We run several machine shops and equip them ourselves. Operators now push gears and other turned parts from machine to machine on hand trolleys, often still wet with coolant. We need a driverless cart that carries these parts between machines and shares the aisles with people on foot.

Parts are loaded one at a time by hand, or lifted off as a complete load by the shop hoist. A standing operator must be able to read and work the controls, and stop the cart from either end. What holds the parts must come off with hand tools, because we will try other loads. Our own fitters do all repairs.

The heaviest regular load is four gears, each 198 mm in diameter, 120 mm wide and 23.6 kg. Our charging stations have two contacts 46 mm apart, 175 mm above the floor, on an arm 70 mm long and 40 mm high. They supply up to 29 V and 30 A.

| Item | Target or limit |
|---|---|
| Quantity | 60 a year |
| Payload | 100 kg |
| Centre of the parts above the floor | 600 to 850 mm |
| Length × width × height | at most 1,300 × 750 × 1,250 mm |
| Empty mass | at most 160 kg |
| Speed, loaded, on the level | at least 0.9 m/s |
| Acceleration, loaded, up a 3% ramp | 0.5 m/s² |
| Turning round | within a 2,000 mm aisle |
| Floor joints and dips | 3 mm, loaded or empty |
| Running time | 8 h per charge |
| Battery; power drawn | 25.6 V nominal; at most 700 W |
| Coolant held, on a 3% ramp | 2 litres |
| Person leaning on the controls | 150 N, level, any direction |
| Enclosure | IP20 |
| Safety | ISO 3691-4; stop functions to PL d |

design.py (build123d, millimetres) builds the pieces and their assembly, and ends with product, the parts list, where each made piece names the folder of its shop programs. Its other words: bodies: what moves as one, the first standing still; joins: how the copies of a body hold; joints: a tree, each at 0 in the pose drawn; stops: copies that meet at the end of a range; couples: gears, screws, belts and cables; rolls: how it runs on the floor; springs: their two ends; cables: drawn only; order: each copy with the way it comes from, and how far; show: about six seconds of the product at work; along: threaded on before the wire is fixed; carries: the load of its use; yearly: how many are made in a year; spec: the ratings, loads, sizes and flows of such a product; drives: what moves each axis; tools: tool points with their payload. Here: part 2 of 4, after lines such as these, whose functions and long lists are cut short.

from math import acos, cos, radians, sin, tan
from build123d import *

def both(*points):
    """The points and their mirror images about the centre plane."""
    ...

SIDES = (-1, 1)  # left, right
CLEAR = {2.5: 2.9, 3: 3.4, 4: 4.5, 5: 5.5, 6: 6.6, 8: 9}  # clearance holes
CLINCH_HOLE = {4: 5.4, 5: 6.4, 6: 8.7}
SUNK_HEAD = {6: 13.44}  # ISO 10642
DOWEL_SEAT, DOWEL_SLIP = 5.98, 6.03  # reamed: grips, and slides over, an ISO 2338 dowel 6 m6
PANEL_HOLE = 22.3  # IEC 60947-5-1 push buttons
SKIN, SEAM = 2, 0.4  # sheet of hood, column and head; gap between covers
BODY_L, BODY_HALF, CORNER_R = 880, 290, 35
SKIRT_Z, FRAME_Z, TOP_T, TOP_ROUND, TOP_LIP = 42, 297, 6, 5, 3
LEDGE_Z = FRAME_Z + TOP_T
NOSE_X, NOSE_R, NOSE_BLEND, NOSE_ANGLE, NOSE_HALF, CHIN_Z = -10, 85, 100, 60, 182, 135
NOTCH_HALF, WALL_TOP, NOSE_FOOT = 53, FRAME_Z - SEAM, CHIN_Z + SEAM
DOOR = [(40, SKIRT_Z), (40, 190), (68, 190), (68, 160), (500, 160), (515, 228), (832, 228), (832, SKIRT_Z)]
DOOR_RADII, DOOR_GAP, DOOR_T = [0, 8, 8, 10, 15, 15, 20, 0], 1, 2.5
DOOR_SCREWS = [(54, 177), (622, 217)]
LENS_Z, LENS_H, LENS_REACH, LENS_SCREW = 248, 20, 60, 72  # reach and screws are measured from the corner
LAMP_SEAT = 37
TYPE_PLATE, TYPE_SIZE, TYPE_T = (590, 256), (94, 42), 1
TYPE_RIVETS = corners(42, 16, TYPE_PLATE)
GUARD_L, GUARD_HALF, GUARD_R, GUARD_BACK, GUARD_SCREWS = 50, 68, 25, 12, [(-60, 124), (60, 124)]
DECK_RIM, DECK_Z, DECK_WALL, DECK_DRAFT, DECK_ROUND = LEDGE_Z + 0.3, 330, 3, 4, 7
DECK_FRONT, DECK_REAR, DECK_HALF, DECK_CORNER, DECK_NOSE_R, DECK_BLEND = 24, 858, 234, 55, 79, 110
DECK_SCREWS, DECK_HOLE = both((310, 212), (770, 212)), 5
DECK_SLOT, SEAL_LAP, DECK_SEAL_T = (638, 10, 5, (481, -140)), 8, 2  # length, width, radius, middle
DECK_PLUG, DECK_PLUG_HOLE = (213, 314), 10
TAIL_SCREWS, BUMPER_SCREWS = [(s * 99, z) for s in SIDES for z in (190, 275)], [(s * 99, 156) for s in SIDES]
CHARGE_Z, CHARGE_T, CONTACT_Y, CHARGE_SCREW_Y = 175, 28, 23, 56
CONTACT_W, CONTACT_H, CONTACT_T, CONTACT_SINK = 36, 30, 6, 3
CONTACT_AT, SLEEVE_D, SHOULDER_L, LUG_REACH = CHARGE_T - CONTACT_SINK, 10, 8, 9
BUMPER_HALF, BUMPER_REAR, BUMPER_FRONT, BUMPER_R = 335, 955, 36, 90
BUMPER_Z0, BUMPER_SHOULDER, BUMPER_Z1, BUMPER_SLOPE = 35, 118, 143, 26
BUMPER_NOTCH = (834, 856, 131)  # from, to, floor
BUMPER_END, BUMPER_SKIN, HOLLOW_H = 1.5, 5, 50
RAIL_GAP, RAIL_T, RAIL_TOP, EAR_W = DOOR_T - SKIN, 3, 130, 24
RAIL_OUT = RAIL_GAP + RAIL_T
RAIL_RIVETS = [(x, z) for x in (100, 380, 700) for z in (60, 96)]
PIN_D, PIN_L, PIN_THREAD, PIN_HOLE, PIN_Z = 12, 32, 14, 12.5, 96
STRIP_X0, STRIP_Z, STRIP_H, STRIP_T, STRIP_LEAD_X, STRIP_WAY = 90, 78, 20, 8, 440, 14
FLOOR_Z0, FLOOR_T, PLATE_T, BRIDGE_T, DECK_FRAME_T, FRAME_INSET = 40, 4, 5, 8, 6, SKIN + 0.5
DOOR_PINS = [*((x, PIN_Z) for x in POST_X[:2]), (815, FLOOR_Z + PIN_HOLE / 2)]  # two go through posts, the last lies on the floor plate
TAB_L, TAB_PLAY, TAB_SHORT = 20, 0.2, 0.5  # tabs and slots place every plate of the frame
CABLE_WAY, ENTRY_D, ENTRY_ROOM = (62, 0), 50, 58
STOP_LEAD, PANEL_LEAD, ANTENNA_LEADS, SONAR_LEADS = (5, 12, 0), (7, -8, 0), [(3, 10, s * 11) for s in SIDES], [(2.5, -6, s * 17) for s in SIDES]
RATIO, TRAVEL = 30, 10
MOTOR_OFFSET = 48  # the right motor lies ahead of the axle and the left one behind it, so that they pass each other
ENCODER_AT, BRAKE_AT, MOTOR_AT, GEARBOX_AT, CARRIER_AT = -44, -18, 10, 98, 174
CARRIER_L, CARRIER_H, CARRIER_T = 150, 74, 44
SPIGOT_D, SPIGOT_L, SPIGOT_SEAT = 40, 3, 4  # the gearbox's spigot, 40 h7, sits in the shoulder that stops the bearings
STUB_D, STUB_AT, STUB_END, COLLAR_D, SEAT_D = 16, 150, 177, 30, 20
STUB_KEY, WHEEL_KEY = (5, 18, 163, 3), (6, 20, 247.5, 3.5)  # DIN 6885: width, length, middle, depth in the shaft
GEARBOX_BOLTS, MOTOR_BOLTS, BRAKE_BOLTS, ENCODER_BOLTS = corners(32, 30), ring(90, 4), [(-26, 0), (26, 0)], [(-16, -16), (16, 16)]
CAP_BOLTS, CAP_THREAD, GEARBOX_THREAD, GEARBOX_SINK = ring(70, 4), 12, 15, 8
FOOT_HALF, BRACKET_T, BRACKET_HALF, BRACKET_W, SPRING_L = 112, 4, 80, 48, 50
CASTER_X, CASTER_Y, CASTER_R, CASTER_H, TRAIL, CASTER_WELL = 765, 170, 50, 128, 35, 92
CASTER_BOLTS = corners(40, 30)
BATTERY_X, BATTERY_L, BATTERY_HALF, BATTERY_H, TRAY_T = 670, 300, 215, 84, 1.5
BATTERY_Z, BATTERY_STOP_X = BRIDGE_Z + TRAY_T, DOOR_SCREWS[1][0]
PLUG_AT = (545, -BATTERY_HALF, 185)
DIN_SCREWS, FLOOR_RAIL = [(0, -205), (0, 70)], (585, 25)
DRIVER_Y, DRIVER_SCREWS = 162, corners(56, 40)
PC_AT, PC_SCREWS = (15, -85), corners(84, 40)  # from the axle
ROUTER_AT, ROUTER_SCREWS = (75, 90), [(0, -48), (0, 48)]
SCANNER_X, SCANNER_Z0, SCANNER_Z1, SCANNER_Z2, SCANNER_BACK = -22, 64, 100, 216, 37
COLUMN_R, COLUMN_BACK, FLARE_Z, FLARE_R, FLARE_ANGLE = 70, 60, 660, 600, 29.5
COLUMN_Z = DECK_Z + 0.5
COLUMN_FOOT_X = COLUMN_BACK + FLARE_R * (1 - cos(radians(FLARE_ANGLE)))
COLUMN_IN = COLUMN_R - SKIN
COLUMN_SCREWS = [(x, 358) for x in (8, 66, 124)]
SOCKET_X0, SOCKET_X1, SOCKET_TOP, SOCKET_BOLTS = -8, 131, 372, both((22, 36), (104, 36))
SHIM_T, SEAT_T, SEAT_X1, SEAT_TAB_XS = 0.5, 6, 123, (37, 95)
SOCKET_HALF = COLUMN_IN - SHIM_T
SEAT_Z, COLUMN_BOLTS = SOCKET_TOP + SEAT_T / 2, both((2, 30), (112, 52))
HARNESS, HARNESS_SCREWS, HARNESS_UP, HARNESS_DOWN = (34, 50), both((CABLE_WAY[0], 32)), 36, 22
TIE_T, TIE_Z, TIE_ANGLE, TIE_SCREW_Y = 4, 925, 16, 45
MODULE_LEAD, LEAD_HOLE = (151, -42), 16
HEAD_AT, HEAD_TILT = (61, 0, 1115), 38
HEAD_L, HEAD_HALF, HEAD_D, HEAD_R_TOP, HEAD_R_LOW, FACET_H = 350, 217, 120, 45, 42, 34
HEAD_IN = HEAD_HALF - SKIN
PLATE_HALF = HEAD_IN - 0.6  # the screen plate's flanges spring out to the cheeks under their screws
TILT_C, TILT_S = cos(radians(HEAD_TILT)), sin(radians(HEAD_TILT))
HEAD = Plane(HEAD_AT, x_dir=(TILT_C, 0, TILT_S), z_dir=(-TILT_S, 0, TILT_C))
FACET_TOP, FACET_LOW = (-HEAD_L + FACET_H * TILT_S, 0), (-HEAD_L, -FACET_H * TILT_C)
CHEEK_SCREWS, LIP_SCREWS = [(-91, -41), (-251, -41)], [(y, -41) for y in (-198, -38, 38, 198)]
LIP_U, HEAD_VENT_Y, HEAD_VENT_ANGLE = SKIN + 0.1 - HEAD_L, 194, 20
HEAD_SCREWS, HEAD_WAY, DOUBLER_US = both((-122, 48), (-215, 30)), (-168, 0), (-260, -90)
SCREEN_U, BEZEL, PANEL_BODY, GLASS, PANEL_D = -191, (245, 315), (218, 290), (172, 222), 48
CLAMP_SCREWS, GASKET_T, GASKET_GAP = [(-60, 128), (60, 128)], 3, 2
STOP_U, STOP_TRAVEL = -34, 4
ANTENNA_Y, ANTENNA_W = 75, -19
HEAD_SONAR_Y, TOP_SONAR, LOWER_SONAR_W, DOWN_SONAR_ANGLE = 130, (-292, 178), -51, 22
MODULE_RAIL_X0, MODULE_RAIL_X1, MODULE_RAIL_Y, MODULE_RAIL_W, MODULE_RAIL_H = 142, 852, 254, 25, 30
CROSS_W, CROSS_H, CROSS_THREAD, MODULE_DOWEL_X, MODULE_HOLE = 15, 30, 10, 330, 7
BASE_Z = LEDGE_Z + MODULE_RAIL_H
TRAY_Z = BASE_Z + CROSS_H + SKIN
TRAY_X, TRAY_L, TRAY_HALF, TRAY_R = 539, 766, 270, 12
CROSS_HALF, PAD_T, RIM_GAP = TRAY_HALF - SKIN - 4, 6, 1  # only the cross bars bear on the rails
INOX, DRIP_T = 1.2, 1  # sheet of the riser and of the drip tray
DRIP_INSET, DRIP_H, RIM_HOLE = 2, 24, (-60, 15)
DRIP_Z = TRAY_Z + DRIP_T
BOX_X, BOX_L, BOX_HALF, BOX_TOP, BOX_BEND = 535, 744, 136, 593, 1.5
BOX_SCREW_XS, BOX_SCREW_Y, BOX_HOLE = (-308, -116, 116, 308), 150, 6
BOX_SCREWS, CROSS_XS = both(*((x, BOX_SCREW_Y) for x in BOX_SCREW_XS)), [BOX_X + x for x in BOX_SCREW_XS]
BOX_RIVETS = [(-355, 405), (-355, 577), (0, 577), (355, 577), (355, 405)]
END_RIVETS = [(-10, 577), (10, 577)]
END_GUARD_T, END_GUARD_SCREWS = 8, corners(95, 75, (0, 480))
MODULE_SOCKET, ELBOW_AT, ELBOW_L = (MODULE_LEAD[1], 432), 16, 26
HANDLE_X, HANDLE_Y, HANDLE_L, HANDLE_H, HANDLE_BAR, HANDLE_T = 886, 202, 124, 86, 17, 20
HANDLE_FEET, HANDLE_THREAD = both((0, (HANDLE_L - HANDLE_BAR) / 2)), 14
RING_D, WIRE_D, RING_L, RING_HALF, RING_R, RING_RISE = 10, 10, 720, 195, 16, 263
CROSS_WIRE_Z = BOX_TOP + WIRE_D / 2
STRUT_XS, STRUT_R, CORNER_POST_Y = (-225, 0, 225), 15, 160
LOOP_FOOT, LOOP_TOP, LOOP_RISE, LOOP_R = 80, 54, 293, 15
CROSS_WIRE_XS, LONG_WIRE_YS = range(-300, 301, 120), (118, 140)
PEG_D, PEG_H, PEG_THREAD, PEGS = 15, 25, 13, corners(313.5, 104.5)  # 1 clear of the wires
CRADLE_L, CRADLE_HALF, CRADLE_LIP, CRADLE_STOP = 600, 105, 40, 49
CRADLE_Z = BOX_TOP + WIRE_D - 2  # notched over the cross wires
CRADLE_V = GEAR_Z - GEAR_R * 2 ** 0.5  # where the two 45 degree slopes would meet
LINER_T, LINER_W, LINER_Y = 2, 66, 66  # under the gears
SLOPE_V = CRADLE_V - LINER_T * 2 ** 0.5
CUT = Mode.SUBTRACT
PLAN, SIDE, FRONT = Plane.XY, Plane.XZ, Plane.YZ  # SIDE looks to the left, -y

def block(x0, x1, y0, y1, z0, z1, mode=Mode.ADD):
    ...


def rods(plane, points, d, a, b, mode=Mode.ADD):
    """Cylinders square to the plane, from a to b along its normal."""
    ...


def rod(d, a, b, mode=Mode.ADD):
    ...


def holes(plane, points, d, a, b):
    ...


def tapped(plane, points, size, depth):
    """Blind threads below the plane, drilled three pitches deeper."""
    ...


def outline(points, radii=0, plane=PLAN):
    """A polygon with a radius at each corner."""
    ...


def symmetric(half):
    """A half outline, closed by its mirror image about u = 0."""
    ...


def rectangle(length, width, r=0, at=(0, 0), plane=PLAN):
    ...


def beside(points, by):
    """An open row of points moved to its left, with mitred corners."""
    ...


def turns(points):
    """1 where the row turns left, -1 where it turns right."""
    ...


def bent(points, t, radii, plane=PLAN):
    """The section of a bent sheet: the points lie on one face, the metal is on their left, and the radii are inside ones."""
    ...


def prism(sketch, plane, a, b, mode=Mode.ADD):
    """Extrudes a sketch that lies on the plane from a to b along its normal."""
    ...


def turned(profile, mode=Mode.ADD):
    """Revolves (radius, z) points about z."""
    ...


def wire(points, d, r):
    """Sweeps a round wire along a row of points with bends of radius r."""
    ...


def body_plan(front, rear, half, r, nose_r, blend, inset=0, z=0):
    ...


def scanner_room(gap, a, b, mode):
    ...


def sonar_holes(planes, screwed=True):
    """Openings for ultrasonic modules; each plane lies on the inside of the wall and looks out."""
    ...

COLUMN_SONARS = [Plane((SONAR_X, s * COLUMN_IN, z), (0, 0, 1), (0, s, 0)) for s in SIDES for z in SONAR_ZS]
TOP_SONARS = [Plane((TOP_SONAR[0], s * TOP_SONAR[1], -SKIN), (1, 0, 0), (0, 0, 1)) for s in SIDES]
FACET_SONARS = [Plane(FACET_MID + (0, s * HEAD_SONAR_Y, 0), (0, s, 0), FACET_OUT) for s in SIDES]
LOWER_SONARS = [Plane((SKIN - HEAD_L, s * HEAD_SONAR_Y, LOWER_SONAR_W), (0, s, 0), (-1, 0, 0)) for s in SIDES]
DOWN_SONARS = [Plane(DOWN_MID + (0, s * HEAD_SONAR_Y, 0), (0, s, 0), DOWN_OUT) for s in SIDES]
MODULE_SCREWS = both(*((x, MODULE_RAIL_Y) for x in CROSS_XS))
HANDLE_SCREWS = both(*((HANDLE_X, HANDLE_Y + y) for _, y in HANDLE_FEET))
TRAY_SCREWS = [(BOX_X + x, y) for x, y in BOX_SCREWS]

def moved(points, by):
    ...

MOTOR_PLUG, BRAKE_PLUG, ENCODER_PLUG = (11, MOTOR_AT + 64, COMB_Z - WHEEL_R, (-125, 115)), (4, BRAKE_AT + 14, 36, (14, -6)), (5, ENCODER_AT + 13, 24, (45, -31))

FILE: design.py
def make_side_door():
    edge = beside(DOOR, -DOOR_GAP)
    radii = [0, *(r + DOOR_GAP * way for r, way in zip(DOOR_RADII[1:], turns(DOOR))), 0]
    with BuildPart() as part:
        prism(outline(edge, radii, SIDE), SIDE, 0, DOOR_T)
        holes(SIDE, DOOR_SCREWS, 6, 0, DOOR_T)
        rail_holes(0, DOOR_T)
    return part.part


def rail_holes(a, b):  # through door and bumper rail
    holes(SIDE, DOOR_PINS, CLEAR[6], a, b)
    holes(SIDE, RAIL_RIVETS, 4.3, a, b)  # 4.1 once coated
    holes(SIDE, [(STRIP_LEAD_X, STRIP_Z)], STRIP_WAY, a, b)


PIN_CONE = [(PIN_D / 2, PIN_L - 5), (PIN_D / 2 - 2.5, PIN_L)]


def make_door_pin():  # takes a knock or a step on the bumper into the frame
    with BuildPart() as part:
        turned([(0, 0), (PIN_D / 2, 0), *PIN_CONE, (0, PIN_L)])
        tapped(-PLAN, [(0, 0)], 6, PIN_THREAD)
    return part.part


def make_type_plate():
    with BuildPart() as part:
        prism(rectangle(*TYPE_SIZE, 2), PLAN, 0, TYPE_T)
        holes(PLAN, moved(TYPE_RIVETS, (-TYPE_PLATE[0], -TYPE_PLATE[1])), 2.6, 0, TYPE_T)
    return part.part


def make_corner_lens():
    """The left front corner is the origin; the pad fills the window."""
    inside, pad, ear = CORNER_R - SKIN, LENS_REACH - 2.5, LENS_SCREW + 8
    with BuildPart() as part:
        prism(bent([(SKIN, ear), (SKIN, SKIN), (ear, SKIN)], 2, inside - 2), PLAN, -15, 15)
        prism(bent([(0, pad), (0, 0), (pad, 0)], SKIN, inside), PLAN, 0.4 - LENS_H / 2, LENS_H / 2 - 0.4)
        for z in (-15, 10):  # seats of the lamp
            prism(outline([(3, LAMP_SEAT), (3, 3), (LAMP_SEAT, 3)], [0, CORNER_R - 3, 0]), PLAN, z, z + 5)
        for plane, at, way in ((FRONT, (LENS_SCREW, 0), 1), (SIDE, (LENS_SCREW, 0), -1)):
            rods(plane, [at], 11, way * SKIN, way * (SKIN + 8))
            holes(plane, [at], 5, way * SKIN, way * (SKIN + 8))
    return part.part


def make_scanner_guard():
    lip, wall = SCANNER_Z0 - 2, 3
    with BuildPart() as part:
        plan = [(0, GUARD_HALF), (-GUARD_L, GUARD_HALF), (-GUARD_L, -GUARD_HALF), (0, -GUARD_HALF)]
        prism(outline(plan, [0, GUARD_R, GUARD_R, 0]), PLAN, SKIRT_Z, CHIN_Z - 0.3)
        prism(outline(beside(plan, wall), [0, GUARD_R - wall, GUARD_R - wall, 0]), PLAN, SKIRT_Z, lip - wall, CUT)
        block(-GUARD_L, -GUARD_BACK, -GUARD_HALF, GUARD_HALF, lip, SCANNER_Z1 + 1, CUT)  # the scan plane
        block(-GUARD_BACK, 0, -NOTCH_HALF, NOTCH_HALF, lip, SCANNER_Z1 + 1, CUT)
        scanner_room(1.5, SCANNER_Z1, CHIN_Z, CUT)
        holes(FRONT, GUARD_SCREWS, CLEAR[4], -GUARD_BACK, 0)
        holes(FRONT, GUARD_SCREWS, 8.5, -GUARD_L, -GUARD_BACK)
    return part.part


def deck_form(wall, z0):
    """The deck cover's outside, or with a wall its inside, from z0 up."""
    top, lean = DECK_Z - wall, tan(radians(DECK_DRAFT))
    with BuildPart() as part:
        loft([body_plan(DECK_FRONT, DECK_REAR, DECK_HALF, DECK_CORNER, DECK_NOSE_R, DECK_BLEND, wall + (z - LEDGE_Z) * lean, z) for z in (z0, top)], ruled=True)
        fillet(part.edges().group_by(Axis.Z)[-1], DECK_ROUND - wall)
    return part.part


SOCKET_WAY = (SOCKET_X1 - SOCKET_X0 + 3, 2 * COLUMN_IN + 1.6, 3.5, ((SOCKET_X0 + SOCKET_X1) / 2, 0))
DECK_FLANK = Plane((DECK_PLUG[0], (DECK_PLUG[1] - LEDGE_Z) * tan(radians(DECK_DRAFT)) - DECK_HALF, DECK_PLUG[1]),
                   (1, 0, 0), (0, -cos(radians(DECK_DRAFT)), sin(radians(DECK_DRAFT))))


def make_deck_cover():
    with BuildPart() as part:
        add(deck_form(0, DECK_RIM))
        add(deck_form(DECK_WALL, LEDGE_Z - 1), mode=CUT)
        prism(rectangle(*SOCKET_WAY), PLAN, DECK_Z - 5, DECK_Z, CUT)
        holes(PLAN, DECK_SCREWS, DECK_HOLE, DECK_Z - 5, DECK_Z)
        holes(PLAN, [MODULE_LEAD], LEAD_HOLE, DECK_Z - 5, DECK_Z)
        prism(rectangle(*DECK_SLOT), PLAN, DECK_Z - 5, DECK_Z, CUT)
        holes(DECK_FLANK, [(0, 0)], DECK_PLUG_HOLE, -5, 1)
    return part.part


def make_deck_seal():  # shuts the deck's slot from below
    length, width, r, _ = DECK_SLOT
    with BuildPart() as part:
        prism(rectangle(length + 2 * SEAL_LAP, width + 2 * SEAL_LAP, r), PLAN, -DECK_SEAL_T, 0)
    return part.part


# ---------------------------------------------------------------- bumpers and charging contacts
# A bumper is a hollow foam shell. Its switch strip lies right under the skin, on a foam backing that is the overtravel.
def bumper_inside():
    """The rail's outer face, from front to tail."""
    return [(BUMPER_FRONT, -BODY_HALF - RAIL_OUT), (BODY_L + RAIL_T, -BODY_HALF - RAIL_OUT), (BODY_L + RAIL_T, -BUMPER_END)]


def under_face(depth, x0=STRIP_X0):
    """The line at this depth under the bumper's face, from x0 to the middle of the tail."""
    return [(x0, depth - BUMPER_HALF), (BUMPER_REAR - depth, depth - BUMPER_HALF), (BUMPER_REAR - depth, -BUMPER_END)]


def bumper_hollow(more=0):
    front, corner, end = under_face(BUMPER_SKIN - more, STRIP_X0 - 1 - more)
    with BuildPart() as part:
        prism(outline([front, corner, (end[0], 0), (front[0], 0)], [0, BUMPER_R - BUMPER_SKIN + more, 0, 0]), PLAN,
              STRIP_Z - HOLLOW_H / 2 - more, STRIP_Z + HOLLOW_H / 2 + more)
        rods(SIDE, DOOR_PINS[-1:], 14 + 2 * more, BODY_HALF, BODY_HALF + RAIL_OUT + 5 + more)  # the head of a screw
    return part.part


def bumper_foam():
    def plan(z, inset):
        half, rear, front = BUMPER_HALF - inset, BUMPER_REAR - inset, BUMPER_FRONT + min(inset, 3)
        points = [(front, -250), (front, -296 + inset / 8), (72 + inset / 4, -half), (rear, -half), (rear, -BUMPER_END), (800, -BUMPER_END)]
        return outline(points, [0, 20 - inset / 3, 40 - inset / 2, BUMPER_R - inset, 0, 0], PLAN.offset(z))

    loft([plan(BUMPER_Z0, 3), plan(BUMPER_Z0 + 3, 0), plan(BUMPER_SHOULDER, 0), plan(BUMPER_SHOULDER + 7, 2.5),
          plan(BUMPER_Z1 - 3, BUMPER_SLOPE - 8), plan(BUMPER_Z1, BUMPER_SLOPE)], ruled=True)
    _, corner, end = bumper_inside()
    prism(outline([(0, corner[1]), corner, (end[0], 0), (0, 0)], [0, CORNER_R + RAIL_OUT, 0, 0]), PLAN, 0, 200, CUT)
    block(*BUMPER_NOTCH[:2], -BUMPER_HALF, 0, BUMPER_NOTCH[2], BUMPER_Z1, CUT)
    add(bumper_hollow(), mode=CUT)


def make_left_bumper():
    with BuildPart() as part:
        bumper_foam()
    return part.part


def make_right_bumper():
    with BuildPart() as part:
        bumper_foam()
        mirror(about=SIDE, mode=Mode.REPLACE)
    return part.part


def make_flank_backing():  # ahead of the strip's plug
    with BuildPart() as part:
        block(STRIP_X0, STRIP_LEAD_X - STRIP_WAY / 2, BUMPER_SKIN + STRIP_T - BUMPER_HALF, -BODY_HALF - RAIL_OUT, -STRIP_H / 2, STRIP_H / 2)
    return part.part


def make_tail_backing():  # from the strip's plug round the corner
    x0, depth, (_, corner, end) = STRIP_LEAD_X + STRIP_WAY / 2, BUMPER_SKIN + STRIP_T, bumper_inside()
    with BuildPart() as part:
        prism(outline([*under_face(depth, x0), end, corner, (x0, corner[1])], [0, BUMPER_R - depth, 0, 0, CORNER_R + RAIL_OUT, 0]), PLAN, -STRIP_H / 2, STRIP_H / 2)
    return part.part


def bumper_rail():
    front, corner, end = bumper_inside()
    y, z = BUMPER_SCREWS[0]
    prism(bent([(front[0] + 6, front[1]), corner, end], RAIL_T, CORNER_R + RAIL_GAP), PLAN, FLOOR_Z0, RAIL_TOP)
    prism(rectangle(EAR_W, 2 * (z - RAIL_TOP) + EAR_W, 6, (y, RAIL_TOP), FRONT), FRONT, BODY_L, BODY_L + RAIL_T)
    holes(FRONT, [(y, z)], 8, BODY_L, BODY_L + RAIL_T)
    rail_holes(BODY_HALF, BODY_HALF + RAIL_OUT)


def make_left_bumper_rail():
    with BuildPart() as part:
        bumper_rail()
    return part.part


def make_right_bumper_rail():
    with BuildPart() as part:
        bumper_rail()
        mirror(about=SIDE, mode=Mode.REPLACE)
    return part.part


CHARGE_BLOCK, CONTACT_POCKET = (2 * CHARGE_SCREW_Y + 20, CONTACT_H + 16), (CONTACT_W + 0.6, CONTACT_H + 0.6, 4)
CONTACTS, CHARGE_SCREWS, CHARGE_SEAT = [(-CONTACT_Y, 0), (CONTACT_Y, 0)], [(-CHARGE_SCREW_Y, 0), (CHARGE_SCREW_Y, 0)], 19


def make_contact_block():
    with BuildPart() as part:
        block(-CHARGE_BLOCK[0] / 2, CHARGE_BLOCK[0] / 2, -CHARGE_BLOCK[1] / 2, CHARGE_BLOCK[1] / 2, 0, CHARGE_T)
        for at in CONTACTS:
            prism(rectangle(*CONTACT_POCKET, at), PLAN, CONTACT_AT, CHARGE_T, CUT)
        holes(PLAN, CONTACTS, SLEEVE_D + 0.2, 0, CHARGE_T)
        holes(PLAN, CHARGE_SCREWS, CLEAR[5], 0, CHARGE_T)
        holes(PLAN, CHARGE_SCREWS, 10, CHARGE_SEAT, CHARGE_T)
    return part.part


def make_charge_contact():
    with BuildPart() as part:
        prism(rectangle(CONTACT_W, CONTACT_H, 4), PLAN, 0, CONTACT_T)
        rod(5, 0, CONTACT_T, CUT)
    return part.part


# ---------------------------------------------------------------- column
FLARE_KNEE = FLARE_Z - FLARE_R * sin(radians(FLARE_ANGLE))
FLARE_CORNER = (COLUMN_BACK, FLARE_Z - FLARE_R * tan(radians(FLARE_ANGLE / 2)))
HEAD_BACK = HEAD.offset(-HEAD_D)


def head_back_z(x):
    return HEAD_BACK.origin.Z + (x - HEAD_BACK.origin.X) * TILT_S / TILT_C


def make_column_socket():
    half = SOCKET_HALF
    with BuildPart() as part:
        prism(bent([(-half, SOCKET_TOP), (-half, LEDGE_Z), (half, LEDGE_Z), (half, SOCKET_TOP)], PLATE_T, 5, FRONT), FRONT, SOCKET_X0, SOCKET_X1)
        holes(PLAN, [CABLE_WAY], ENTRY_D, LEDGE_Z, LEDGE_Z + PLATE_T)
        holes(PLAN, SOCKET_BOLTS, CLEAR[6], LEDGE_Z, LEDGE_Z + PLATE_T)
        holes(SIDE, COLUMN_SCREWS, 5, -COLUMN_R, COLUMN_R)
        for x in SEAT_TAB_XS:
            block(x - (TAB_L + TAB_PLAY) / 2, x + (TAB_L + TAB_PLAY) / 2, -half, half, SEAT_Z - SEAT_T, SOCKET_TOP, CUT)
    return part.part


def make_socket_lid():  # sets the socket's width and seats the column; its welds are dressed to a lead-in
    half, z0 = SOCKET_HALF - PLATE_T, SEAT_Z - SEAT_T
    with BuildPart() as part:
        block(SOCKET_X0, SEAT_X1, -half, half, z0, SEAT_Z)
        for x in SEAT_TAB_XS:
            block(x - TAB_L / 2, x + TAB_L / 2, -half - 2, half + 2, z0, SEAT_Z)
        prism(rectangle(HARNESS[0] + 1, HARNESS[1] + 1, 3, CABLE_WAY), PLAN, z0, SEAT_Z, CUT)
        holes(PLAN, SOCKET_BOLTS, 14, z0, SEAT_Z)  # screws and washers of the socket go in through these
        holes(PLAN, COLUMN_BOLTS, 6, z0, SEAT_Z)
        holes(PLAN, HARNESS_SCREWS, 4, z0, SEAT_Z)
    return part.part


def make_column_foot():  # sets the column's width, and is bolted down on the socket's lid
    with BuildPart() as part:
        block(NOSE_X, SEAT_X1, -COLUMN_IN, COLUMN_IN, 0, SEAT_T)
        prism(rectangle(HARNESS[0] + 26, HARNESS[1] + 36, 6, CABLE_WAY), PLAN, 0, SEAT_T, CUT)
        holes(PLAN, COLUMN_BOLTS, MODULE_HOLE, 0, SEAT_T)
    return part.part


def make_column_shim():  # pushed in from behind once the column stands; 0.3, 0.5 or 0.8 thick, to suit the gap
    with BuildPart() as part:
        prism(rectangle(SOCKET_X1 - SOCKET_X0, 22, 4, ((SOCKET_X0 + SOCKET_X1) / 2, COLUMN_SCREWS[0][1]), SIDE), SIDE, 0, SHIM_T)
        holes(SIDE, COLUMN_SCREWS, 8, 0, SHIM_T)
    return part.part


def make_column_shell():
    flank = [(NOSE_X, COLUMN_Z), (COLUMN_FOOT_X, COLUMN_Z), (COLUMN_FOOT_X, FLARE_KNEE), FLARE_CORNER,
             (COLUMN_BACK, head_back_z(COLUMN_BACK)), (NOSE_X, head_back_z(NOSE_X))]
    with BuildPart() as front:
        rods(PLAN, [(NOSE_X, 0)], 2 * COLUMN_R, COLUMN_Z, HEAD_AT[2])
        block(NOSE_X, NOSE_X + COLUMN_R, -COLUMN_R, COLUMN_R, COLUMN_Z, HEAD_AT[2], CUT)
        split(bisect_by=HEAD_BACK, keep=Keep.BOTTOM)
    with BuildPart() as part:
        thicken(front.faces().filter_by(GeomType.CYLINDER), -SKIN)
        for s in SIDES:
            prism(outline(flank, [0, 0, 0, FLARE_R, 0, 0], SIDE), SIDE, s * COLUMN_IN, s * COLUMN_R)
        holes(SIDE, COLUMN_SCREWS, 6, -COLUMN_R, COLUMN_R)
        sonar_holes(COLUMN_SONARS)
    return part.part


# The seats of the back cover, on its inside, looking out
TIE_OUT = Vector(cos(radians(TIE_ANGLE)), 0, sin(radians(TIE_ANGLE)))
TIES = [Plane((COLUMN_BACK - SKIN, 0, TIE_Z), (0, 1, 0), (1, 0, 0)),
        Plane(Vector(COLUMN_BACK + FLARE_R, 0, FLARE_Z) - TIE_OUT * (FLARE_R + SKIN), (0, 1, 0), TIE_OUT)]
TIE_SCREWS = [(-TIE_SCREW_Y, 0), (TIE_SCREW_Y, 0)]


def make_column_cover():
    knee = FLARE_KNEE - 4 * cos(radians(FLARE_ANGLE))
    foot = COLUMN_FOOT_X + 4 * sin(radians(FLARE_ANGLE))
    with BuildPart() as part:
        path = [(foot, COLUMN_Z), (foot, knee), FLARE_CORNER, (COLUMN_BACK, head_back_z(COLUMN_BACK - SKIN) - 0.5)]
        prism(bent(path, SKIN, [2, FLARE_R], SIDE), SIDE, 0.4 - COLUMN_IN, COLUMN_IN - 0.4)
        for plane in TIES:
            holes(plane, TIE_SCREWS, CLEAR[4], -1, 5)
    return part.part


def make_column_tie():
    with BuildPart() as part:
        block(-COLUMN_IN, COLUMN_IN, -10, 10, -TIE_T, 0)
        holes(PLAN, TIE_SCREWS, 4, -TIE_T, 0)
    return part.part


def make_head_flange():
    edge = [(-108, COLUMN_IN), (-184, COLUMN_IN), (-245, 32)]
    with BuildPart() as part:
        prism(outline(edge + [(x, -y) for x, y in edge[::-1]], 2), PLAN, -HEAD_D - PLATE_T, -HEAD_D)
        holes(PLAN, [HEAD_WAY], ENTRY_D, -HEAD_D - PLATE_T, -HEAD_D)
        holes(PLAN, HEAD_SCREWS, 5, -HEAD_D - PLATE_T, -HEAD_D)
    return part.part


# ---------------------------------------------------------------- head
def make_head_shell():
    with BuildPart() as part:
        path = [FACET_LOW, (-HEAD_L, -HEAD_D), (0, -HEAD_D), (0, -SKIN - 0.2)]
        prism(bent(path, SKIN, [HEAD_R_LOW - SKIN, HEAD_R_TOP - SKIN], SIDE), SIDE, -HEAD_IN, HEAD_IN)
        holes(PLAN, [HEAD_WAY], ENTRY_ROOM, -HEAD_D, SKIN - HEAD_D)
        holes(PLAN, HEAD_SCREWS, 6, -HEAD_D, SKIN - HEAD_D)
        holes(FRONT, [(s * ANTENNA_Y, ANTENNA_W) for s in SIDES], CLEAR[6], -SKIN, 0)
        holes(FRONT, LIP_SCREWS, CLEAR[4], -HEAD_L, SKIN - HEAD_L)
        for s in SIDES:  # vents in the lower roll
            vent = Plane((HEAD_R_LOW - HEAD_L, s * HEAD_VENT_Y, HEAD_R_LOW - HEAD_D), (0, 1, 0), (-cos(radians(HEAD_VENT_ANGLE)), 0, -sin(radians(HEAD_VENT_ANGLE))))
            prism(rectangle(22, 5, 2.5, plane=vent), vent, HEAD_R_LOW - 4, HEAD_R_LOW + 1, CUT)
        sonar_holes(LOWER_SONARS)
        sonar_holes(DOWN_SONARS, screwed=False)
    return part.part


def make_head_doubler():  # spreads a push on the head from cheek to cheek
    with BuildPart() as part:
        block(*DOUBLER_US, -HEAD_IN, HEAD_IN, 0, PLATE_T)
        holes(PLAN, [HEAD_WAY], ENTRY_ROOM, 0, PLATE_T)
        holes(PLAN, HEAD_SCREWS, CLEAR[5], 0, PLATE_T)
    return part.part


def make_head_cheek():
    with BuildPart() as part:
        prism(outline([(0, 0), FACET_TOP, FACET_LOW, (-HEAD_L, -HEAD_D), (0, -HEAD_D)], [1, 4, 4, HEAD_R_LOW, HEAD_R_TOP], SIDE), SIDE, 0, SKIN)
        holes(SIDE, CHEEK_SCREWS, CLEAR[4], 0, SKIN)
    return part.part


def make_screen_plate():
    half, crease = PLATE_HALF, FACET_TOP[0] + 2 * SKIN * tan(radians(45 - HEAD_TILT / 2))
    with BuildPart() as part:
        knee = (LIP_U, FACET_LOW[1] + (LIP_U + HEAD_L) * TILT_C / TILT_S)
        prism(bent([(0, 0), FACET_TOP, knee, (LIP_U, -50)], SKIN, 2, SIDE), SIDE, -half, half)
        for s in SIDES:  # the lip goes round the lower sensors
            block(LIP_U, LIP_U + SKIN, s * (HEAD_SONAR_Y - 30), s * (HEAD_SONAR_Y + 30), -50, -36, CUT)
        holes(FRONT, LIP_SCREWS, CLINCH_HOLE[4], LIP_U, LIP_U + SKIN)
        for s in SIDES:
            block(crease, 0, s * (half - 2 * SKIN), s * half, -SKIN, 0, CUT)
        prism(bent([(half, -52), (half, 0), (-half, 0), (-half, -52)], SKIN, 2, FRONT), FRONT, crease + 2.5, -2.5)
        for u, way in ((crease + 2.5, 1), (-2.5, -1)):  # the flanges enter the tub with cut corners
            prism(outline([(u, -52), (u + 12 * way, -52), (u, -40)], plane=SIDE), SIDE, -half, half, CUT)
        prism(rectangle(PANEL_BODY[0] + 1, PANEL_BODY[1] + 1, 2, (SCREEN_U, 0)), PLAN, -SKIN, 0, CUT)
        holes(PLAN, [(STOP_U, 0)], PANEL_HOLE, -SKIN, 0)
        holes(SIDE, CHEEK_SCREWS, CLINCH_HOLE[4], -HEAD_HALF, HEAD_HALF)
        sonar_holes(TOP_SONARS + FACET_SONARS)
    return part.part


def make_screen_clamp():
    leg = PANEL_BODY[1] / 2 + 6
    with BuildPart() as part:
        prism(bent([(116, -PANEL_D - SKIN), (leg, -PANEL_D - SKIN), (leg, -SKIN)], SKIN, 2, FRONT), FRONT, -75, 75)
        holes(PLAN, CLAMP_SCREWS, CLEAR[4], -PANEL_D - SKIN, -PANEL_D)
    return part.part


# ---------------------------------------------------------------- load module
def make_module_rail():
    with BuildPart() as part:
        block(MODULE_RAIL_X0, MODULE_RAIL_X1, -MODULE_RAIL_W / 2, MODULE_RAIL_W / 2, 0, MODULE_RAIL_H)
        holes(PLAN, [(x, 0) for x in CROSS_XS], MODULE_HOLE, 0, MODULE_RAIL_H)
        holes(PLAN, [(MODULE_DOWEL_X, 0)], DOWEL_SLIP, 0, MODULE_RAIL_H)
    return part.part


def make_cross_bar():
    with BuildPart() as part:
        block(-CROSS_W / 2, CROSS_W / 2, -CROSS_HALF, CROSS_HALF, 0, CROSS_H)
        holes(PLAN, both((0, MODULE_RAIL_Y)), MODULE_HOLE, 0, CROSS_H)
        tapped(PLAN.offset(CROSS_H), both((0, BOX_SCREW_Y)), 5, CROSS_THREAD)
    return part.part


def rim(inset, t, height):
    """The left half of a tray's rim."""
    x, y = TRAY_L / 2 - inset, inset - TRAY_HALF
    prism(bent([(-x, 0), (-x, y), (x, y), (x, 0)], t, TRAY_R - inset - t), PLAN, 0, height)


def tray_floor(inset, z0, z1):
    prism(rectangle(TRAY_L - 2 * inset, 2 * (TRAY_HALF - inset), TRAY_R - inset, (TRAY_X, 0)), PLAN, z0, z1)


def make_base_rim():
    with BuildPart() as part:
        rim(0, SKIN, TRAY_Z - BASE_Z - RIM_GAP)
        holes(FRONT, [RIM_HOLE], 11, -TRAY_L / 2, SKIN - TRAY_L / 2)
    return part.part


def make_base_plate():
    z0 = TRAY_Z - SKIN
    with BuildPart() as part:
        tray_floor(SKIN + 0.1, z0, TRAY_Z)
        for x0, x1 in zip(CROSS_XS, CROSS_XS[1:]):
            prism(rectangle(x1 - x0 - 40, 460, 20, ((x0 + x1) / 2, 0)), PLAN, z0, TRAY_Z, CUT)
        holes(PLAN, MODULE_SCREWS + HANDLE_SCREWS, MODULE_HOLE, z0, TRAY_Z)
        holes(PLAN, TRAY_SCREWS, BOX_HOLE, z0, TRAY_Z)
    return part.part


def make_handle_pad():  # under a handle, from the last cross bar to the rim
    x0, x1 = CROSS_XS[-1] + CROSS_W / 2 + 4 - HANDLE_X, TRAY_X + TRAY_L / 2 - SKIN - HANDLE_X
    with BuildPart() as part:
        prism(rectangle(x1 - x0, 2 * (TRAY_HALF - SKIN - HANDLE_Y), TRAY_R - SKIN, ((x0 + x1) / 2, 0)), PLAN, -PAD_T, 0)
        holes(PLAN, HANDLE_FEET, MODULE_HOLE, -PAD_T, 0)
    return part.part


def make_drip_rim():
    with BuildPart() as part:
        rim(DRIP_INSET, DRIP_T, DRIP_H)
    return part.part


def make_drip_floor():
    with BuildPart() as part:
        tray_floor(DRIP_INSET, TRAY_Z, DRIP_Z)
        holes(PLAN, TRAY_SCREWS, BOX_HOLE, TRAY_Z, DRIP_Z)
        holes(PLAN, MODULE_SCREWS + HANDLE_SCREWS, MODULE_HOLE, TRAY_Z, DRIP_Z)
    return part.part


def make_handle():
    half, inner, top = HANDLE_L / 2, HANDLE_L / 2 - HANDLE_BAR, HANDLE_H - HANDLE_BAR
    with BuildPart() as part:
        bow = [(-half, 0), (-inner, 0), (-inner, top), (inner, top), (inner, 0), (half, 0), (half, HANDLE_H), (-half, HANDLE_H)]
        prism(outline(bow, [0, 0, 4, 4, 0, 0, 8, 8], FRONT), FRONT, -HANDLE_T / 2, HANDLE_T / 2)
        tapped(-PLAN, HANDLE_FEET, 6, HANDLE_THREAD)
    return part.part


BOX_IN, BOX_EAVE, LID_LOW = BOX_HALF - INOX, BOX_TOP - INOX, BOX_TOP - 26


def make_riser_side():
    """The left side, with x = 0 at the riser's middle."""
    knee = DRIP_Z + 2 * (INOX + BOX_BEND)
    with BuildPart() as part:
        block(3 - BOX_L / 2, BOX_L / 2 - 3, -BOX_HALF, -BOX_IN, knee, BOX_EAVE)
        prism(bent([(-BOX_HALF - 24, DRIP_Z), (-BOX_IN, DRIP_Z), (-BOX_IN, knee)], INOX, BOX_BEND, FRONT), FRONT, -330, 330)
        holes(PLAN, BOX_SCREWS, BOX_HOLE, DRIP_Z, DRIP_Z + INOX)
        holes(SIDE, BOX_RIVETS, 4.1, BOX_IN, BOX_HALF)
    return part.part


def riser_end():
    x = -BOX_L / 2
    prism(bent([(x + 29, BOX_IN), (x, BOX_IN), (x, -BOX_IN), (x + 29, -BOX_IN)], INOX, BOX_BEND), PLAN, DRIP_Z, BOX_EAVE)
    block(x + 5, x + 29, -BOX_IN, BOX_IN, LID_LOW - 1, BOX_EAVE, CUT)  # the lid's flanges take the upper rivets
    holes(SIDE, BOX_RIVETS, 4.1, -BOX_HALF, BOX_HALF)
    holes(FRONT, END_RIVETS, 4.1, x, x + INOX)


def make_riser_front():
    with BuildPart() as part:
        riser_end()
        holes(FRONT, [MODULE_SOCKET], 12.5, -BOX_L / 2, INOX - BOX_L / 2)
    return part.part

def make_riser_back():
    with BuildPart() as part:
        riser_end()
        holes(FRONT, END_GUARD_SCREWS, CLINCH_HOLE[5], -BOX_L / 2, INOX - BOX_L / 2)
    return part.part


def make_riser_lid():
    x, y, relief = BOX_L / 2 - INOX, BOX_IN, INOX + BOX_BEND + 2
    with BuildPart() as part:
        for plane, half, a, b in ((FRONT, y, relief - x, x - relief), (SIDE, x, relief - y, y - relief)):
            prism(bent([(half, LID_LOW), (half, BOX_TOP), (-half, BOX_TOP), (-half, LID_LOW)], INOX, BOX_BEND, plane), plane, a, b)
        holes(SIDE, BOX_RIVETS, 4.1, -BOX_HALF, BOX_HALF)
        holes(FRONT, END_RIVETS, 4.1, -x, x)
        holes(PLAN, PEGS, CLEAR[5], BOX_EAVE, BOX_TOP)
        rod(12.5, BOX_EAVE, BOX_TOP, CUT)  # basket sensor
    return part.part


def make_end_guard():
    with BuildPart() as part:
        prism(rectangle(2 * BOX_HALF + 4, BOX_TOP - DRIP_Z - 1, 3, (0, (BOX_TOP + DRIP_Z + 1) / 2), FRONT), FRONT, 0, END_GUARD_T)
        holes(FRONT, END_GUARD_SCREWS, CLEAR[5], 0, END_GUARD_T)
        holes(FRONT, END_RIVETS, 9, 0, END_GUARD_T)
    return part.part


PEG_CONE = [(PEG_D / 2, PEG_H - 8), (PEG_D / 2 - 4, PEG_H)]


def make_peg():
    with BuildPart() as part:
        turned([(0, 0), (PEG_D / 2, 0), *PEG_CONE, (0, PEG_H)])
        tapped(-PLAN, [(0, 0)], 5, PEG_THREAD)
    return part.part


# ---------------------------------------------------------------- basket and cradle
# A ring's ends are butt welded; it is drawn with the gap that the bender leaves
RING_PATH = [(0.1, -RING_HALF, 0), (RING_L / 2, -RING_HALF, 0), (RING_L / 2, RING_HALF, 0),
             (-RING_L / 2, RING_HALF, 0), (-RING_L / 2, -RING_HALF, 0), (-0.1, -RING_HALF, 0)]
STRUT_H = RING_RISE - RING_D  # between the rings
STRUT_LEAN = radians(7)
STRUT_TIP = STRUT_H - RING_D / 2 - STRUT_R + STRUT_R / sin(STRUT_LEAN)
STRUT_LIFT = RING_D / 2 * sin(STRUT_LEAN)
STRUT_PATH = [(-(STRUT_TIP - STRUT_LIFT) * tan(STRUT_LEAN), 0, STRUT_LIFT), (0, 0, STRUT_TIP), ((STRUT_TIP - STRUT_LIFT) * tan(STRUT_LEAN), 0, STRUT_LIFT)]
LOOP_PATH = [(0, -LOOP_FOOT, -3), (0, -LOOP_TOP, LOOP_RISE), (0, LOOP_TOP, LOOP_RISE), (0, LOOP_FOOT, -3)]
CROSS_WIRE_L, LONG_WIRE_L = 2 * RING_HALF + RING_D, RING_L - RING_D


def make_basket_ring():
    with BuildPart() as part:
        wire(RING_PATH, RING_D, RING_R)
    return part.part


def make_basket_strut():
    with BuildPart() as part:
        wire(STRUT_PATH, RING_D, STRUT_R)
    return part.part


def make_basket_loop():
    with BuildPart() as part:
        wire(LOOP_PATH, RING_D, LOOP_R)
    return part.part


def make_basket_post():
    with BuildPart() as part:
        rod(RING_D, 0, STRUT_H)
    return part.part


def make_cross_wire():
    with BuildPart() as part:
        rod(WIRE_D, -CROSS_WIRE_L / 2, CROSS_WIRE_L / 2)
    return part.part


def make_long_wire():
    with BuildPart() as part:
        rod(WIRE_D, -LONG_WIRE_L / 2, LONG_WIRE_L / 2)
    return part.part


def make_sensor_flag():  # lies on the two middle cross wires
    with BuildPart() as part:
        prism(rectangle(CROSS_WIRE_XS.step + 16, 30, 4), PLAN, 0, SKIN)
    return part.part


def make_cradle_rail():
    with BuildPart() as part:
        path = [(CRADLE_HALF, CRADLE_Z), (CRADLE_HALF, SLOPE_V + CRADLE_HALF), (CRADLE_LIP, SLOPE_V + CRADLE_LIP)]
        prism(bent(path, SKIN, 5, FRONT), FRONT, SKIN - CRADLE_L / 2, CRADLE_L / 2 - SKIN)
        holes(SIDE, [(x, CROSS_WIRE_Z) for x in CROSS_WIRE_XS], WIRE_D + 0.1, -RING_HALF, RING_HALF)
    return part.part


def make_cradle_liner():  # grips oiled parts when the robot brakes
    with BuildPart() as part:
        prism(rectangle(CRADLE_L - 2 * SKIN - 2, LINER_W, 2), PLAN, 0, LINER_T)
    return part.part


def make_cradle_end():
    top = CRADLE_HALF - 11
    edge = [(CRADLE_HALF, BOX_TOP + WIRE_D), (CRADLE_HALF, CRADLE_V + top), (top, CRADLE_V + top), (CRADLE_STOP, CRADLE_V + CRADLE_STOP)]
    with BuildPart() as part:
        prism(outline(symmetric(edge), 2, FRONT), FRONT, 0, SKIN)
    return part.part


# ---------------------------------------------------------------- bought: fasteners
def make_cap_screw(d, length):
    head = {3: 5.5, 4: 7, 5: 8.5, 6: 10, 8: 13}[d]
    with BuildPart() as part:
        turned([(0, -length), (0.4 * d, -length), (d / 2, 0.1 * d - length), (d / 2, 0), (head / 2, 0), (head / 2, 0.9 * d), (0.45 * head, d), (0, d)])
        key_socket(d * 0.8, d, 0.55 * d)
    return part.part


def key_socket(across, top, depth):
    with BuildSketch(PLAN.offset(top)) as socket:
        RegularPolygon(across / 2, 6, major_radius=False)
    extrude(socket.sketch, -depth, mode=CUT)


def make_button_screw(d, length):
    head, high, key = {2.5: (4.7, 1.4, 1.5), 4: (7.6, 2.2, 2.5), 5: (9.5, 2.75, 3), 6: (10.5, 3.3, 4)}[d]
    with BuildPart() as part:
        turned([(0, -length), (0.4 * d, -length), (d / 2, 0.1 * d - length), (d / 2, 0), (head / 2, 0),
                (head / 2, 0.15 * high), (0.45 * head, 0.4 * high), (0.23 * head, high), (0, high)])
        key_socket(key, high, 0.6 * high)
    return part.part


def make_sunk_screw(d, length):
    r = SUNK_HEAD[d] / 2
    with BuildPart() as part:
        turned([(0, -length), (0.4 * d, -length), (d / 2, 0.1 * d - length), (d / 2, d / 2 - r), (r, 0), (0, 0)])
        key_socket(4, 0, 2.5)
    return part.part


def make_clinch_nut(d):
    with BuildPart() as part:
        across, high = {4: (7.9, 2), 5: (8.7, 2), 6: (11, 4)}[d]
        rod(across, 0, high)
        rod(CLINCH_HOLE[d], -0.9, 0)
        rod(d, -0.9, high, CUT)
    return part.part


def make_stud(d, length):
    with BuildPart() as part:
        rod(d, 0, length)
        chamfer(part.edges().group_by(Axis.Z)[-1], 0.12 * d)
    return part.part


def make_sleeve(outside, bore, z0, z1):
    """Standoffs, spacers, washers, inserts and bearing rings."""
    with BuildPart() as part:
        rod(outside, z0, z1)
        rod(bore, z0, z1, CUT)
    return part.part


def make_nut(d, across, high):
    with BuildPart() as part:
        with BuildSketch():
            RegularPolygon(across / 2, 6, major_radius=False)
            Circle(d / 2, mode=CUT)
        extrude(amount=high)
    return part.part


def make_lock_nut():
    with BuildPart() as part:
        add(make_nut(4, 7, 3.2))
        turned([(2, 3.2), (3.3, 3.2), (2.8, 5), (2, 5)])
    return part.part


def make_rivet(d, grip):
    r, high = 0.875 * d, 0.6 * d
    with BuildPart() as part:
        turned([(0, high), (0.55 * r, 0.8 * high), (r, 0), (d / 2, 0), (d / 2, -grip), (r, -grip), (0.55 * r, -grip - 0.8 * high), (0, -grip - high)])
    return part.part


def make_dowel(length):
    with BuildPart() as part:
        rod(6, 0, length)
        chamfer(part.edges().filter_by(GeomType.CIRCLE), 0.6)
    return part.part


def make_key(key, d):
    width, length, middle, depth = key
    with BuildPart() as part:
        prism(rectangle(width, length, width / 2, (0, middle), SIDE), SIDE, depth - d / 2, depth - d / 2 - width)
    return part.part


# ---------------------------------------------------------------- bought: drive train
ROTOR_D, ROTOR_KEY, MOTOR_SPIGOT, TIGHT = 14, 5, 50, 0.02  # motor, size 80: spigot 50, four holes on a 90 circle
GEARBOX_H, PAD_AT, LAST_STAGE, MOTOR_AXIS = 82, CARRIER_AT - 4, (150, 162), [(MOTOR_OFFSET, 0)]


def make_gearbox_case():
    a, b = LAST_STAGE
    with BuildPart() as part:
        prism(rectangle(MOTOR_OFFSET + GEARBOX_H, GEARBOX_H, 6, (MOTOR_OFFSET / 2, 0)), PLAN, GEARBOX_AT, PAD_AT)
        prism(rectangle(GEARBOX_H, CARRIER_H, 4), PLAN, PAD_AT, CARRIER_AT)
        rod(SPIGOT_D - 0.03, CARRIER_AT, CARRIER_AT + SPIGOT_L)
        rod(30.1, a - 10.1, CARRIER_AT + SPIGOT_L, CUT)
        rod(70.2, a - 0.1, b + 0.1, CUT)
        holes(PLAN, MOTOR_AXIS, 24.1, GEARBOX_AT, b + 0.1)
        holes(PLAN, MOTOR_AXIS, 32.1, GEARBOX_AT + 25.9, GEARBOX_AT + 36.1)
        holes(PLAN, MOTOR_AXIS, MOTOR_SPIGOT + 0.04, GEARBOX_AT, GEARBOX_AT + 4)
        holes(PLAN, GEARBOX_BOLTS, CLEAR[6], GEARBOX_AT, CARRIER_AT)
        holes(PLAN, GEARBOX_BOLTS, 11, GEARBOX_AT, GEARBOX_AT + GEARBOX_SINK)
        holes(PLAN, moved(MOTOR_BOLTS, MOTOR_AXIS[0]), 5, GEARBOX_AT, GEARBOX_AT + 12)
    return part.part


def make_gearbox_input():
    with BuildPart() as part:
        rod(24, GEARBOX_AT + 5, LAST_STAGE[1])
        rod(32, GEARBOX_AT + 26, GEARBOX_AT + 36)
        rod(ROTOR_D - TIGHT, GEARBOX_AT, GEARBOX_AT + 24, CUT)
        block(-ROTOR_KEY / 2, ROTOR_KEY / 2, 0, ROTOR_D / 2 + 2.3, GEARBOX_AT, GEARBOX_AT + 24, CUT)
    return part.part


def make_gearbox_output():
    with BuildPart() as part:
        rod(30, LAST_STAGE[0] - 10, STUB_END - 1)
        rod(70, *LAST_STAGE)
        rod(STUB_D, STUB_AT - 1, STUB_END, CUT)
        block(-STUB_KEY[0] / 2, STUB_KEY[0] / 2, 0, STUB_D / 2 + 2.3, STUB_AT, STUB_END, CUT)
    return part.part


def socket_box(plug, half, long):
    _, at, high, _ = plug
    block(-half, half, high - 12, high, at - long, at + long)


def make_motor_stator():
    with BuildPart() as part:
        rod(76, MOTOR_AT, GEARBOX_AT)
        prism(rectangle(80, 80, 6), PLAN, GEARBOX_AT - 7, GEARBOX_AT)
        rod(MOTOR_SPIGOT, GEARBOX_AT, GEARBOX_AT + 3)
        _, at, high, _ = MOTOR_PLUG  # an angled plug, which looks along the motor
        block(-12, 12, 30, high, at - 28, at - 6)
        rods(PLAN, [(0, high)], 26, at - 28, at)
        rod(ROTOR_D + 0.1, MOTOR_AT, GEARBOX_AT + 3, CUT)
        rod(41, MOTOR_AT + 11.9, GEARBOX_AT - 9.9, CUT)
        holes(PLAN, MOTOR_BOLTS, CLEAR[5], GEARBOX_AT - 7, GEARBOX_AT)
        holes(PLAN, BRAKE_BOLTS, 4, MOTOR_AT, MOTOR_AT + 10)
    return part.part


def make_motor_rotor():
    with BuildPart() as part:
        rod(ROTOR_D, BRAKE_AT + 16, GEARBOX_AT + 23)
        rod(6, ENCODER_AT + 4, MOTOR_AT)
        rod(40, MOTOR_AT + 12, GEARBOX_AT - 10)
        for a, b in ((GEARBOX_AT + 6, GEARBOX_AT + 22), (MOTOR_AT - 10, MOTOR_AT - 2)):  # keys
            block(-ROTOR_KEY / 2, ROTOR_KEY / 2, 0, ROTOR_D / 2 + 2, a, b)
    return part.part


def make_brake_disc():
    with BuildPart() as part:
        rod(42, MOTOR_AT - 8, MOTOR_AT - 3)
        rod(ROTOR_D + 0.03, MOTOR_AT - 8, MOTOR_AT - 3, CUT)
        block(-ROTOR_KEY / 2, ROTOR_KEY / 2, 0, ROTOR_D / 2 + 2.3, MOTOR_AT - 8, MOTOR_AT - 3, CUT)
    return part.part


def make_brake_body():
    with BuildPart() as part:
        rod(62, BRAKE_AT, MOTOR_AT)
        socket_box(BRAKE_PLUG, 6, 6)
        rod(20, BRAKE_AT, MOTOR_AT, CUT)
        rod(43, MOTOR_AT - 8.2, MOTOR_AT - 2.8, CUT)
        holes(PLAN, BRAKE_BOLTS, CLEAR[4], BRAKE_AT, MOTOR_AT)
        holes(PLAN, BRAKE_BOLTS, 8, BRAKE_AT, BRAKE_AT + 5)
        holes(PLAN, ENCODER_BOLTS, 3, BRAKE_AT, BRAKE_AT + 8)
    return part.part


def make_encoder_case():
    with BuildPart() as part:
        rod(37, ENCODER_AT, BRAKE_AT)
        rod(53, BRAKE_AT - 2, BRAKE_AT)
        socket_box(ENCODER_PLUG, 7, 5)
        rod(6.2, ENCODER_AT + 3, BRAKE_AT, CUT)
        rod(29, ENCODER_AT + 7.8, ENCODER_AT + 10.2, CUT)
        holes(PLAN, ENCODER_BOLTS, CLEAR[3], BRAKE_AT - 2, BRAKE_AT)
    return part.part


def make_buffer():
    with BuildPart() as part:
        turned([(0, 0), (15, 0), (15, -12), (9, TRAVEL - SPRING_L), (0, TRAVEL - SPRING_L)])
        rod(6, -10, 0, CUT)
    return part.part


def make_caster_plate():
    with BuildPart() as part:
        prism(rectangle(105, 85, 10), PLAN, CASTER_H - 3, CASTER_H)
        rod(64, CASTER_H - 11, CASTER_H - 3)
        rod(16, CASTER_H - 20, CASTER_H - 11)
        rod(26, CASTER_H - 23, CASTER_H - 20)
        holes(PLAN, CASTER_BOLTS, CLEAR[8], CASTER_H - 3, CASTER_H)
    return part.part


def make_caster_fork():
    crown = CASTER_H - 19.95
    with BuildPart() as part:
        rod(66, crown, CASTER_H - 11.05)
        leg = outline([(-24, crown + 3), (24, crown + 3), (TRAIL + 14, CASTER_R - 12), (TRAIL - 8, CASTER_R - 12)], [0, 0, 9, 9], SIDE)
        for s in SIDES:
            prism(leg, SIDE, s * 18, s * 21)
            rods(SIDE, [(TRAIL, CASTER_R)], 15, s * 21, s * 25)
        rods(SIDE, [(TRAIL, CASTER_R)], 12, -21, 21)
        rod(16.1, crown, CASTER_H, CUT)
    return part.part


def make_caster_wheel():
    with BuildPart() as part:
        revolve(outline([(6.05, -17.95), (14, -17.95), (14, -9), (38, -9), (38, -16), (CASTER_R, -16),
                         (CASTER_R, 16), (38, 16), (38, 9), (14, 9), (14, 17.95), (6.05, 17.95)],
                        [0, 0, 0, 0, 0, 7, 7, 0, 0, 0, 0, 0], SIDE), Axis.Z)
    return part.part


# ---------------------------------------------------------------- bought: electrics
# On the EN 60715 rail: place along it, width, length, height
# Fuses and breaker stand next to the left door
TERMINALS, BREAKER, SAFETY, CONVERTER = (-196, 48, 100, 56), (-153, 36, 85, 78), (29, 45, 110, 120), (69, 32, 125, 108)
CONTACTORS = [(y, 45, 76, 80) for y in (-111, -65, -19)]  # charge, motor 1, motor 2
STANDBY, DIODES, PRECHARGE = (-169, 100, 100, 72), (-100, 36, 90, 62), (-63, 36, 90, 62)  # on the floor's rail
END_CLAMPS = [(y, 8, 50, 36) for y in (-224, 89, -224, -41)]
DRIVER_H, PC_H, ROUTER_H, SOCKET_DEPTH = 30, 48, 26, 3
# The sockets on top of each device
SAFETY_SOCKETS = dict(zip(["right encoder", "right brake", "left brake", "scanner", "head stop", "left encoder", "supply", "reset", "router",
                           "left strip", "spare", "right strip", "coil 0", "precharge", "torque off", "coil 1", "key", "tail stop", "coil 2", "dock", "sounder"],
                          [(x, y) for x in range(-45, 46, 15) for y in (-14, 0, 14)]))
PC_SOCKETS = dict(zip(["scanner", "panel", "board", "router", "motors", "supply", "pack"], [(x, 42) for x in range(-66, 67, 22)]))
ROUTER_SOCKETS = {"service": (-20, -30), "computer": (0, -30), "safety": (20, -30), "supply": (24, 0), "left antenna": (-20, 10), "right antenna": (-20, 30)}
DRIVER_SOCKETS = {"plus": (22, -45), "minus": (42, -30), "torque off": (5, -45), "computer": (-12, -45), "logic": (-38, -45)}
MOTOR_SOCKETS = [(-25, -12), (-25, 38)]


def sockets(places, top, size=10):
    """Keyed sockets in the top of a housing."""
    for x, y in places:
        block(x - size / 2, x + size / 2, y - size / 2, y + size / 2, top - SOCKET_DEPTH, top, CUT)
        block(x - 1.5, x + 1.5, y, y + size / 2 + 1.5, top - SOCKET_DEPTH, top, CUT)


def make_din_rail():
    with BuildPart() as part:
        prism(outline([(-17.5, 7.5), (-17.5, 6.5), (-13.5, 6.5), (-13.5, 0), (13.5, 0), (13.5, 6.5), (17.5, 6.5),
                       (17.5, 7.5), (12.5, 7.5), (12.5, 1), (-12.5, 1), (-12.5, 7.5)], plane=SIDE), SIDE, -98, 230)
        holes(PLAN, DIN_SCREWS, CLEAR[4], 0, 1)
    return part.part


def din_clip(device):
    _, width, length, height = device
    block(-length / 2, length / 2, -width / 2, width / 2, 4.5, height)
    block(-17.5, 17.5, -width, width, 6.5, 7.5, CUT)
    block(-16.8, 16.8, -width, width, 0, 6.5, CUT)


def make_din_device(device, step=0, plugs=()):
    """A housing with its clip on the rail and a row of terminals along each shoulder."""
    _, width, length, height = device
    with BuildPart() as part:
        din_clip(device)
        if step:
            block(-step, step, -width / 2, width / 2, height, height + 8)
        for x in (-length / 2, length / 2):  # screw wells of the terminals
            holes(FRONT, [(y * width / 3, height - 9) for y in (-1, 0, 1)], 5, x - 4, x + 4)
        sockets(plugs, height)
    return part.part


def make_end_clamp():
    with BuildPart() as part:
        din_clip(END_CLAMPS[0])
    return part.part


def make_motor_controller():
    with BuildPart() as part:
        block(-62, 62, -58, 58, 0, 3)
        block(-50, 50, -58, 58, 3, DRIVER_H)
        holes(PLAN, DRIVER_SCREWS, CLEAR[4], 0, 3)
        sockets(DRIVER_SOCKETS.values(), DRIVER_H)
        sockets(MOTOR_SOCKETS, DRIVER_H, 20)
    return part.part


def make_pc():
    with BuildPart() as part:
        block(-91, 91, -55, 55, 0, 2)
        block(-76, 76, -55, 55, 2, PC_H)
        for y in range(-48, 13, 10):  # cooling fins
            block(-76, 76, y, y + 5, PC_H - 10, PC_H, CUT)
        holes(PLAN, PC_SCREWS, CLEAR[4], 0, 2)
        sockets(PC_SOCKETS.values(), PC_H, 14)
    return part.part


def make_router():
    with BuildPart() as part:
        block(-20, 20, -54, 54, 0, 2)
        prism(rectangle(74, 83, 4), PLAN, 0, ROUTER_H)
        holes(PLAN, ROUTER_SCREWS, CLEAR[4], 0, 2)
        sockets(ROUTER_SOCKETS.values(), ROUTER_H, 14)
    return part.part


def make_battery():
    with BuildPart() as part:
        prism(rectangle(BATTERY_L, 2 * BATTERY_HALF, 6), PLAN, 0, BATTERY_H)
        x, z = PLUG_AT[0] - BATTERY_X, PLUG_AT[2] - BATTERY_Z
        block(x - 18, x + 18, -BATTERY_HALF, 20 - BATTERY_HALF, z - 8, z + 8, CUT)
        for s in SIDES:  # grips
            block(10, 100, s * BATTERY_HALF, s * (BATTERY_HALF - 10), 40, 64, CUT)
            block(10, 100, s * (BATTERY_HALF - 10), s * (BATTERY_HALF - 32), 40, 76, CUT)
    return part.part


def make_battery_plug():
    with BuildPart() as part:
        block(-18, 18, -26, 20, -8 - TIGHT, 8 + TIGHT)
    return part.part


STRIP_PLUG_Y, LUG_L, MAIN_SWITCH_BODY = 272, 16, (60, 48, 60)


def make_switch_strip():  # bought straight, and laid round the corner
    with BuildPart() as part:
        prism(bent(under_face(BUMPER_SKIN), STRIP_T, BUMPER_R - BUMPER_SKIN - STRIP_T), PLAN, -STRIP_H / 2, STRIP_H / 2)
        rods(SIDE, [(STRIP_LEAD_X, 0)], 10, STRIP_PLUG_Y, BUMPER_HALF - BUMPER_SKIN - STRIP_T)
    return part.part


def make_cable_lug():
    with BuildPart() as part:
        prism(rectangle(10, LUG_REACH + 9, 4, (0, 0.5 - LUG_REACH / 2)), PLAN, 0, 1)
        rod(5.3, 0, 1, CUT)
        rods(PLAN, [(0, -LUG_REACH)], 7, 0, LUG_L)
    return part.part


def make_cable_entry():
    r = ENTRY_D / 2
    with BuildPart() as part:
        turned([(0, 3), (r + 2, 3), (r + 2, 0), (r, 0), (r, -PLATE_T), (r + 1, -PLATE_T), (r - 1, -PLATE_T - 3), (0, -PLATE_T - 3)])
        for d, u, y in (STOP_LEAD, PANEL_LEAD, *ANTENNA_LEADS, *SONAR_LEADS):
            holes(PLAN, [(u, y)], d, -PLATE_T - 3, 3)
    return part.part


def make_key_switch():
    with BuildPart() as part:
        turned([(0, 5), (12, 5), (14.5, 2), (14.5, 0), (11, 0), (11, -18), (9, -18), (9, -36), (0, -36)])
        block(-1, 1, -4, 4, -10, 5, CUT)
    return part.part


def make_main_switch():
    with BuildPart() as part:
        prism(rectangle(48, 48, 5), PLAN, 0, 6)
        turned([(0, 12), (19, 12), (20, 6), (11, 0), (11, -16), (0, -16)])
        prism(rectangle(10, 40, 4), PLAN, 12, 28)
        holes(FRONT, [(10, 20)], 6, -5, 5)  # for a padlock
    return part.part
